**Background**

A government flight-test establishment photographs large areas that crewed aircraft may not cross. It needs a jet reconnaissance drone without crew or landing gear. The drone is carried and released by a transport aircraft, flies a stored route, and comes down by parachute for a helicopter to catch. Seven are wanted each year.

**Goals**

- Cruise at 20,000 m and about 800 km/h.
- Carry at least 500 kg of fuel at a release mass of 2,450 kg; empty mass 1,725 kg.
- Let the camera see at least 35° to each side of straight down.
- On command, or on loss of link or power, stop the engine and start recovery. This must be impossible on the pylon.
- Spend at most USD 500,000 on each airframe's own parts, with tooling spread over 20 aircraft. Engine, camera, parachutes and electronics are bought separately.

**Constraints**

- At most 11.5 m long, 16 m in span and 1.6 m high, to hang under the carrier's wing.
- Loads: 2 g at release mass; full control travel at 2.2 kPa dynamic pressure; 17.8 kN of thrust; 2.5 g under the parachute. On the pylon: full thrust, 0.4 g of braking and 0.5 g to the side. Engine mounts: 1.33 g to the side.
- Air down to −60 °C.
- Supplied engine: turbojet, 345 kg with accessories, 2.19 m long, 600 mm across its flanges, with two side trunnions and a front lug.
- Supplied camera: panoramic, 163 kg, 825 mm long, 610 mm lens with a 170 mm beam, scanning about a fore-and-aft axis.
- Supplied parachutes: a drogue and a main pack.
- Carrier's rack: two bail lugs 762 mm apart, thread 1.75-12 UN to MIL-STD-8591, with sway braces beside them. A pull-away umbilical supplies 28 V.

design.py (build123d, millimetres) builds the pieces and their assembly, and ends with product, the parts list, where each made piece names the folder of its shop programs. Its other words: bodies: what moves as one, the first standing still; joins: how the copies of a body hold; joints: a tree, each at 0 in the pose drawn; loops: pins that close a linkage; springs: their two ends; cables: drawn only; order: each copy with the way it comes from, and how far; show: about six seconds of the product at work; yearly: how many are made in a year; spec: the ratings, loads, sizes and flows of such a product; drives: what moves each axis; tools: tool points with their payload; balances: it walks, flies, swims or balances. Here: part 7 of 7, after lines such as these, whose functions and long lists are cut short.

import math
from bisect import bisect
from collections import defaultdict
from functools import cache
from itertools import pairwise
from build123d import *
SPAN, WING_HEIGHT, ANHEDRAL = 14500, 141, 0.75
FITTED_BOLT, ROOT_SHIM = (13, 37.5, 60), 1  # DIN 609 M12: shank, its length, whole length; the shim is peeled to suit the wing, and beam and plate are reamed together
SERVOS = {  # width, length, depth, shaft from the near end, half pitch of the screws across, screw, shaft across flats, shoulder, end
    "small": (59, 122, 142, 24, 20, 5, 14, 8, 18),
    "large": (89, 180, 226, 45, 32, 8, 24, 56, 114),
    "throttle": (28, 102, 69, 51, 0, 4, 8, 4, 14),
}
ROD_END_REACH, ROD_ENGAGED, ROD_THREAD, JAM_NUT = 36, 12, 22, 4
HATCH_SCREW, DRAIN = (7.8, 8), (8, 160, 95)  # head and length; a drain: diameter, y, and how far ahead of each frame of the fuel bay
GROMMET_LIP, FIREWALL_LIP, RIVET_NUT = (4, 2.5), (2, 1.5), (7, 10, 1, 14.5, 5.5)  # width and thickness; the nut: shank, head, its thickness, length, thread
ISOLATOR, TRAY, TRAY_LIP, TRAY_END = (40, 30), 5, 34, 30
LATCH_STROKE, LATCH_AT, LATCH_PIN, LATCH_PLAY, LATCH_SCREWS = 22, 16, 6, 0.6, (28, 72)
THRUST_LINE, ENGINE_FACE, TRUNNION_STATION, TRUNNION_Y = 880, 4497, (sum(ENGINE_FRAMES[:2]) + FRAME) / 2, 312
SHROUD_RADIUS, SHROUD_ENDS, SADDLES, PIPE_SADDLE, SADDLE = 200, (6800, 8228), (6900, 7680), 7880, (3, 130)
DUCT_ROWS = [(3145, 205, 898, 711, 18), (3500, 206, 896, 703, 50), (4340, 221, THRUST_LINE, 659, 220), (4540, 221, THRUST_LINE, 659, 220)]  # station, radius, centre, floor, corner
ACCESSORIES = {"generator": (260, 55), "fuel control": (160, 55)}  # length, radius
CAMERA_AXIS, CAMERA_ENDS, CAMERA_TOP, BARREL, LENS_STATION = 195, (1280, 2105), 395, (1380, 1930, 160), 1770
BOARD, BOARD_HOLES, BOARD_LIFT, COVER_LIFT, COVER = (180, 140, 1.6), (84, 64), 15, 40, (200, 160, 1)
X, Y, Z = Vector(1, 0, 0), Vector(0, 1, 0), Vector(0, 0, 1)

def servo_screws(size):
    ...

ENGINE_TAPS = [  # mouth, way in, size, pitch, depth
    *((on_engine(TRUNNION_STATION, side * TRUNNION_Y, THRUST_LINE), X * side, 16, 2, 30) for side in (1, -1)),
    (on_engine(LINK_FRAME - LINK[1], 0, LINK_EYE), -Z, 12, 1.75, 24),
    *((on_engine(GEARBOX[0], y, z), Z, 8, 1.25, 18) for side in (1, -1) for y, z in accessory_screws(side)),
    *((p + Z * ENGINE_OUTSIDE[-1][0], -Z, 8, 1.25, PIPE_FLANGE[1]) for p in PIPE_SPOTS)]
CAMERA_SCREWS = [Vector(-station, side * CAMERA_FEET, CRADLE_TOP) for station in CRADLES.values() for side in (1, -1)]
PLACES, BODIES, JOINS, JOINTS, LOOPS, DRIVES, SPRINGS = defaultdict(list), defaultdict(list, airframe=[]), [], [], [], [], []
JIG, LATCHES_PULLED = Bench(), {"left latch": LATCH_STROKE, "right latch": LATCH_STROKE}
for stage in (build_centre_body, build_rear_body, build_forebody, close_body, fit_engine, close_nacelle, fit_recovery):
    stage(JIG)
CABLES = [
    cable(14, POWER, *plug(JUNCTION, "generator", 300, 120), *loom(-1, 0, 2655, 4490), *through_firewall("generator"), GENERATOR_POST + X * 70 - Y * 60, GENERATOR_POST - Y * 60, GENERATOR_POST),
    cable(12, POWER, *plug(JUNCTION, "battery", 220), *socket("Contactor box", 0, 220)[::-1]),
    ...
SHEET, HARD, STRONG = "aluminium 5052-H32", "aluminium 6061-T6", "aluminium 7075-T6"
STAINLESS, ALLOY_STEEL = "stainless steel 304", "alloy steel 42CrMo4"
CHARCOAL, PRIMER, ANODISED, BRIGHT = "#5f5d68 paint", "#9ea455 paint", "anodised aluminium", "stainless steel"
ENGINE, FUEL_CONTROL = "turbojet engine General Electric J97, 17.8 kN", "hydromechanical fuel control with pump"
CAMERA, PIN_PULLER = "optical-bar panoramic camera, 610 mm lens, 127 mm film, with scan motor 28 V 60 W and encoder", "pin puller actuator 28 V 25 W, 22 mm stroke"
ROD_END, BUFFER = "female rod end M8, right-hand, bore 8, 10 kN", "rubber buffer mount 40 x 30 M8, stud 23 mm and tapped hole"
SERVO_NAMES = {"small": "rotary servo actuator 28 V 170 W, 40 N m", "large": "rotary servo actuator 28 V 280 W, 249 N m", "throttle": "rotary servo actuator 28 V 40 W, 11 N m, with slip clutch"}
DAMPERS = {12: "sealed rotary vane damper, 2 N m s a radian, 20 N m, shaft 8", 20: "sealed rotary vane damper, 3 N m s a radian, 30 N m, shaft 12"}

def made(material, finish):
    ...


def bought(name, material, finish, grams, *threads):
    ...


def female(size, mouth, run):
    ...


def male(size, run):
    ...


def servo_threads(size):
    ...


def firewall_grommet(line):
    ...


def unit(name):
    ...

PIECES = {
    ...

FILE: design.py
    "Rudder lower skin": made(SHEET, CHARCOAL),
    "Elevator horn": made(STAINLESS, BRIGHT),
    "Hinge bracket 12": made(STRONG, CHARCOAL),
    "Bearing ring 12": bought("sealed spherical plain bearing GE12 UK-2RS", "bearing steel", "steel", 9),
    "Bearing ball 12": bought("sealed spherical plain bearing GE12 UK-2RS", "bearing steel", "chrome", 7),
    "Hinge bracket 20": made(STRONG, CHARCOAL),
    "Bearing ring 20": bought("sealed spherical plain bearing GE20 UK-2RS", "bearing steel", "steel", 35),
    "Bearing ball 20": bought("sealed spherical plain bearing GE20 UK-2RS", "bearing steel", "chrome", 30),
    "Damper 12": bought(DAMPERS[12], "steel", CHARCOAL, 140),
    "Damper rotor 12": bought(DAMPERS[12], "steel", "steel", 14),
    "Damper pin 12": bought("slotted spring pin ISO 8752 3 x 12, heavy duty, 6.32 kN", "spring steel", "oiled spring steel", 0.39),
    "Damper 20": bought(DAMPERS[20], "steel", CHARCOAL, 140),
    "Damper rotor 20": bought(DAMPERS[20], "steel", "steel", 36),
    "Damper pin 20": bought("slotted spring pin ISO 8752 3 x 20, heavy duty, 6.32 kN", "spring steel", "oiled spring steel", 0.66),
    "Hinge port plug": bought("blanking plug 36 mm", "rubber", CHARCOAL, 8),
    "Aileron arm": made(STRONG, ANODISED),
    "Rudder arm": made(STRONG, ANODISED),
    "Elevator arm": made(STRONG, ANODISED),
    "Arm sleeve": made(HARD, ANODISED),
    "Link spacer": made(STAINLESS, BRIGHT),
    "Pushrod": made(STAINLESS, BRIGHT),
    "Servo bracket": made(SHEET, ANODISED),
    "Rod end": bought(ROD_END, "zinc steel", "zinc steel", 32.7, female(8, (0, 0, -ROD_END_REACH), Z * 16)),
    "Rod end ball": bought(ROD_END, "bearing steel", "chrome", 10.3),
    "Surface servo": bought(SERVO_NAMES["small"], "aluminium", "black paint", 1370, *servo_threads("small")),
    "Surface servo shaft": bought(SERVO_NAMES["small"], "steel", "steel", 80, female(6, (0, 0, SERVOS["small"][8] - 0.3), Z * -15)),
    "Elevator servo": bought(SERVO_NAMES["large"], "aluminium", "black paint", 4250, *servo_threads("large")),
    "Elevator servo shaft": bought(SERVO_NAMES["large"], "steel", "steel", 600, female(6, (0, 0, SERVOS["large"][8] - 0.3), Z * -15)),
    "Throttle servo": bought(SERVO_NAMES["throttle"], "aluminium", "black paint", 350),
    "Throttle servo shaft": bought(SERVO_NAMES["throttle"], "steel", "steel", 20),
    "Engine casing": bought(ENGINE, "stainless steel", "steel", 209000, *(female(size, at, way * depth) for at, way, size, _, depth in ENGINE_TAPS)),
    "Engine spool": bought(ENGINE, "stainless steel", "stainless steel", 115000),
    "Generator": bought("aircraft generator 28 V 100 A with regulator and 80 A circuit breaker", "steel", "black paint", 14000),
    "Fuel control": bought(FUEL_CONTROL, "aluminium", "aluminium", 7000, *(female(4, (x, y, ACCESSORIES["fuel control"][0]), Z * -14) for x, y in servo_screws("throttle"))),
    "Fuel control shaft": bought(FUEL_CONTROL, "steel", "steel", 20),
    "Throttle coupling": made(STAINLESS, BRIGHT),
    "Throttle post": made(STAINLESS, BRIGHT),
    "Engine mount": made(STAINLESS, BRIGHT),
    "Nut plate": made(STAINLESS, BRIGHT),
    "Engine link": made(STAINLESS, BRIGHT),
    "Jet pipe": made(STAINLESS, BRIGHT),
    "Cooling shroud": made(STAINLESS, BRIGHT),
    "Shroud saddle": made(STAINLESS, BRIGHT),
    "Pipe saddle": made(STAINLESS, BRIGHT),
    "Pipe flange": made(STAINLESS, BRIGHT),
    "Baffle": made(STAINLESS, BRIGHT),
    "Shroud blanket": bought("wire-laced exhaust insulation blanket 400 x 330, 8 thick, silica fibre in stainless foil, 900 C", "stainless steel", BRIGHT, 1100),
    "Duct clamp": bought("T-bolt band clamp 457 x 20 mm", "stainless steel", "stainless steel", 350),
    "Duct coupling": bought("neoprene duct coupling 447 x 85 mm", "rubber CR", "black rubber", 1100),
    "Front fuel cell": made("PA6", "#d9c99a plastic"),
    "Front cell floor": made(HARD, ANODISED),
    "Middle fuel cell": made("PA6", "#d9c99a plastic"),
    "Middle cell floor": made(HARD, ANODISED),
    "Rear fuel cell": made("PA6", "#d9c99a plastic"),
    "Rear cell floor": made(HARD, ANODISED),
    "Tied cell floor": made(SHEET, ANODISED),
    "Refuel coupling": bought("flush self-sealing refuelling coupling 50 mm", "aluminium", CHARCOAL, 230),
    "Hose nipple": bought("spin-weld tank fitting 20 mm with hose nipple 16 mm", "PA6", "black plastic", 8),
    "Port plug": bought("spin-weld tank plug 20 mm", "PA6", "black plastic", 8),
    "Tank union": bought("spin-weld tank union 50 mm, bore 40, with hose barb and socket", "PA6", "black plastic", 45),
    "Flap valve": bought("spin-weld tank union 50 mm, bore 40, with hose barb, socket and non-return flap", "PA6", "black plastic", 55),
    "Union plug": bought("spin-weld tank plug 50 mm", "PA6", "black plastic", 44),
    "Dip tube": bought("push-in tank pick-up elbow 46 x 3", "PA6", "black plastic", 48),
    "Hand hole cover": bought("spin-weld tank access ring 110 mm with screwed lid and NBR seal", "PA6", "black plastic", 170),
    "Filler grommet": {**bought("fuel tank grommet for a 48 mm hole, 48 x 40, 5 mm panel", "rubber NBR", "black rubber", 11), "flexible": True},
    "Sensor tray": made(SHEET, ANODISED),
    "Power tray": made(SHEET, ANODISED),
    "Fuel tray": made(SHEET, ANODISED),
    "Recovery tray": made(SHEET, ANODISED),
    "Telemetry tray": made(SHEET, ANODISED),
    "Battery plate": made(HARD, ANODISED),
    "Camera cradle": made(STRONG, ANODISED),
    "Snubber sleeve": made(STAINLESS, BRIGHT),
    "Snubber washer": bought("large or penny washer M8, 24 x 2, zinc steel", "zinc steel", "zinc steel", 6.2),
    "Loom grommet": {**bought("rubber grommet for a 64 mm hole, 64 x 56, 3 mm panel", "silicone", "black rubber", 12), "flexible": True},
    "Firewall grommet": firewall_grommet(16),
    "Firewall grommet 6": firewall_grommet(6),
    "Firewall grommet 10": firewall_grommet(10),
    "Firewall grommet 14": firewall_grommet(14),
    "Inertial platform": unit("Inertial platform"),
    "Air data computer": unit("Air data computer"),
    "Camera control": unit("Camera control"),
    "Main battery": unit("Main battery"),
    "Contactor box": unit("Contactor box"),
    "Fuel pump": unit("Fuel pump"),
    "Fuel filter": unit("Fuel filter"),
    "Fuel valve": unit("Fuel valve"),
    "Telemetry set": unit("Telemetry set"),
    "Command receiver": unit("Command receiver"),
    "Doppler radar": unit("Doppler radar"),
    "Navigation computer": unit("Navigation computer"),
    "Tracking beacon": unit("Tracking beacon"),
    "Recovery battery": unit("Recovery battery"),
    "Tank pressure valve": unit("Tank pressure valve"),
    "Arming switch": unit("Arming switch"),
    "Barometric switch": unit("Barometric switch"),
    "Junction board": made("FR4", "green plastic"),
    "Autopilot board": made("FR4", "green plastic"),
    "Sequencer board": made("FR4", "green plastic"),
    "Board cover": made(SHEET, ANODISED),
    "Board standoff": bought("brass spacer pillar M4, 15 long, tapped through", "brass", "brass", 3.8, female(4, (0, 0, 0), Z * BOARD_LIFT)),
    "Cover standoff": bought("brass spacer pillar M4, 40 long, with a stud", "brass", "brass", 14, female(4, (0, 0, COVER_LIFT), Z * -8), male(4, Z * -8)),
    "Isolator base": bought(BUFFER, "zinc steel", "zinc steel", 28, male(8, Z * -23)),
    "Isolator rubber": bought(BUFFER, "rubber, 55 shore a", "black", 36.6),
    "Isolator top": bought(BUFFER, "zinc steel", "zinc steel", 22.2, female(8, (0, 0, ISOLATOR[1]), Z * -8)),
    "Camera": bought(CAMERA, "aluminium", "#9aa0a6 paint", 85000, *(female(8, p, Z * 18) for p in CAMERA_SCREWS)),
    "Optical bar": bought(CAMERA, "aluminium", "black paint", 78000),
    "Window glass": bought("optical window 606 x 244 x 6", "glass", "clear", 2210),
    "Window gasket": made("silicone", "black rubber"),
    "Window frame": made(HARD, "black anodised aluminium"),
    "Window sill": made(HARD, "black anodised aluminium"),
    "Doppler aerial": bought("flush Doppler radar aerial 13.3 GHz with radome", "aluminium", CHARCOAL, 4500),
    "Telemetry aerial": bought("flush S-band cavity aerial 2.25 GHz, 50 ohm", "aluminium", CHARCOAL, 600),
    "Command aerial": bought("flush UHF cavity aerial 425 MHz, 50 ohm", "aluminium", CHARCOAL, 1800),
    "Beacon aerial": bought("flush C-band cavity aerial 5.6 GHz, 50 ohm", "aluminium", CHARCOAL, 500),
    "Umbilical socket": bought("pull-away umbilical socket 28 V 60 A, 7 pins", "aluminium", "black paint", 190),
    "Lug port plug": bought("blanking plug 50 mm", "rubber", CHARCOAL, 15),
    "Hexagon bolt M8x16": {"bought": "ISO4017 M8x16"},
    "Parachute deck": made(SHEET, ANODISED),
    "Parachute stop": made(SHEET, ANODISED),
    "Riser plate": made(STRONG, ANODISED),
    "Riser spool": made(STAINLESS, BRIGHT),
    "Drogue release": bought("cartridge-fired parachute release, 28 V 1 A, 90 kN", "steel", "steel", 950),
    "Ejector spring": made("spring steel", "zinc steel"),
    "Ejector rod": made(HARD, ANODISED),
    "Ejector seat": made(STAINLESS, BRIGHT),
    "Ejector post": made(STAINLESS, BRIGHT),
    "Main parachute": bought("main and engagement parachutes, pressure-packed in their bag", "nylon", "#5d6644 fabric", 26000),
    "Drogue parachute": bought("ribbon drogue parachute 4.5 m with its riser, in a bag with a mouth ring", "nylon", "#c8652a fabric", 7000),
    "Guide pin": made(STAINLESS, BRIGHT),
    "Latch": bought(PIN_PULLER, "aluminium", "black paint", 220, *(female(5, (x, 0, 0), Z * 9) for x in LATCH_SCREWS)),
    "Latch pin": bought(PIN_PULLER, "steel", "steel", 13),
    "Hexagon bolt M8x20": {"bought": "ISO4017 M8x20"},
    "Hexagon bolt M8x55": {"bought": "ISO4017 M8x55"},
    "Hexagon bolt M12x25": {"bought": "ISO4017 M12x25"},
    "Hexagon bolt M12x35": {"bought": "ISO4017 M12x35"},
    "Hexagon bolt M12x60": {"bought": "ISO4017 M12x60"},
    "Hexagon bolt M16x30": {"bought": "ISO4017 M16x30"},
    "Cap screw M4x30": {"bought": "ISO4762 M4x30"},
    "Cap screw M4x50": {"bought": "ISO4762 M4x50"},
    "Cap screw M5x12": {"bought": "ISO4762 M5x12"},
    "Cap screw M5x90": {"bought": "ISO4762 M5x90"},
    "Cap screw M6x16": {"bought": "ISO4762 M6x16"},
    "Cap screw M6x120": {"bought": "ISO4762 M6x120"},
    "Cap screw M8x12": {"bought": "ISO4762 M8x12"},
    "Cap screw M8x16": {"bought": "ISO4762 M8x16"},
    "Cap screw M8x20": {"bought": "ISO4762 M8x20"},
    "Cap screw M8x25": {"bought": "ISO4762 M8x25"},
    "Cap screw M8x30": {"bought": "ISO4762 M8x30"},
    "Cap screw M8x35": {"bought": "ISO4762 M8x35"},
    "Cap screw M10x55": {"bought": "ISO4762 M10x55"},
    "Cap screw M12x16": {"bought": "ISO4762 M12x16"},
    "Fitted bolt M12x60": bought("fitted bolt DIN 609 M12 x 60, shank 13, class 10.9", "steel", "blackened steel", 75, {**male(12, Z * -FITTED_BOLT[2]), "from": [0, 0, -FITTED_BOLT[1]]}),
    "Button screw M4x6": {"bought": "ISO7380 M4x6"},
    "Button screw M4x10": {"bought": "ISO7380 M4x10"},
    "Button screw M5x8": {"bought": "ISO7380 M5x8", "finish": CHARCOAL},
    "Button screw M5x10": {"bought": "ISO7380 M5x10"},
    "Button screw M5x20": {"bought": "ISO7380 M5x20"},
    "Button screw M6x12": {"bought": "ISO7380 M6x12"},
    "Button screw M6x16": {"bought": "ISO7380 M6x16"},
    "Button screw M8x12": {"bought": "ISO7380 M8x12"},
    "Blister screw": {"bought": "ISO7380 M4x6", "finish": CHARCOAL},
    "Clinch nut M4": {"bought": "CLINCH M4"},
    "Clinch nut M5": {"bought": "CLINCH M5"},
    "Rivet nut": bought("blind rivet nut M5, flat head, sheet 3-5.5, steel", "zinc steel", "zinc steel", 2.2, female(5, (0, 0, RIVET_NUT[4] - RIVET_NUT[3]), Z * -RIVET_NUT[4])),
    "Lock nut M4": {"bought": "ISO10511 M4"},
    "Lock nut M6": {"bought": "ISO10511 M6"},
    "Lock nut M8": {"bought": "ISO10511 M8"},
    "Lock nut M12": {"bought": "ISO10511 M12"},
    "Clinch stud": {"bought": "STUD M4x20"},
    "Window stud": {"bought": "STUD M4x35"},
    "Hatch screw": bought("reduced-head countersunk screw M5 x 8, 90 degrees, head 7.8", "stainless steel", CHARCOAL, 1.6, {**male(5, Z * -HATCH_SCREW[1]), "from": [0, 0, -2]}),
    "Jam nut M8": {"bought": "ISO4035 M8"},
    "Rivet": {"bought": "RIVET 5x7"},
    "Cross pin": bought("slotted spring pin ISO 8752 6 x 60, heavy duty, 26.04 kN", "spring steel", "oiled spring steel", 8),
    "Tiller pin": bought("half-length taper grooved pin ISO 8745 8 x 22", "steel", "steel", 8.6),
    "Shaft washer": bought("large or penny washer M6, 30 x 1.5, zinc steel", "zinc steel", "zinc steel", 8),
}

product = {
    "name": "Compass Arrow reconnaissance drone",
    "yearly": 7,
    "pieces": {name: entry if "bought" in entry else {"folder": name.lower().replace(" ", "_"), **entry} for name, entry in PIECES.items()},
    "bodies": dict(BODIES),
    "joins": JOINS,
    "joints": JOINTS,
    "loops": LOOPS,
    "drives": DRIVES,
    "springs": SPRINGS,
    "tools": [{"on": "Optical bar-1", "at": [-LENS_STATION, 0, CAMERA_AXIS], "payload_kg": 0}],
    "balances": True,  # it flies, and has no landing gear
    "cables": CABLES,
    "order": JIG.steps,
    "show": [
        {"move": {"throttle": 45, "engine": 720, "camera scan": 180}, "seconds": 1},
        {"move": {"left aileron servo": 44, "right aileron servo": -44, "left rudder servo": 32, "right rudder servo": -32, "engine": 1440, "camera scan": 360}, "seconds": 1},
        {"move": {"left aileron servo": -44, "right aileron servo": 44, "left rudder servo": -32, "right rudder servo": 32, "elevator servo": 42, "engine": 2160, "camera scan": 540}, "seconds": 1.2},
        {"move": {"left aileron servo": 0, "right aileron servo": 0, "left rudder servo": 0, "right rudder servo": 0, "elevator servo": -42, "engine": 2880, "camera scan": 720}, "seconds": 1.2},
        {"move": {"elevator servo": 0, "throttle": -45, **LATCHES_PULLED}, "seconds": 0.8},
        {"move": {"tail cone": 400}, "seconds": 1},
    ],
    "spec": {"grams": 1725000, "size": [10400, SPAN, None], "volts": 28,
             "flows": [{"of": "air", "bar": 0.1, "in": [-DUCT_ROWS[1][0], 0, THRUST_LINE], "out": [-SHROUD_ENDS[1], 0, THRUST_LINE], "bore": 30}]},
}
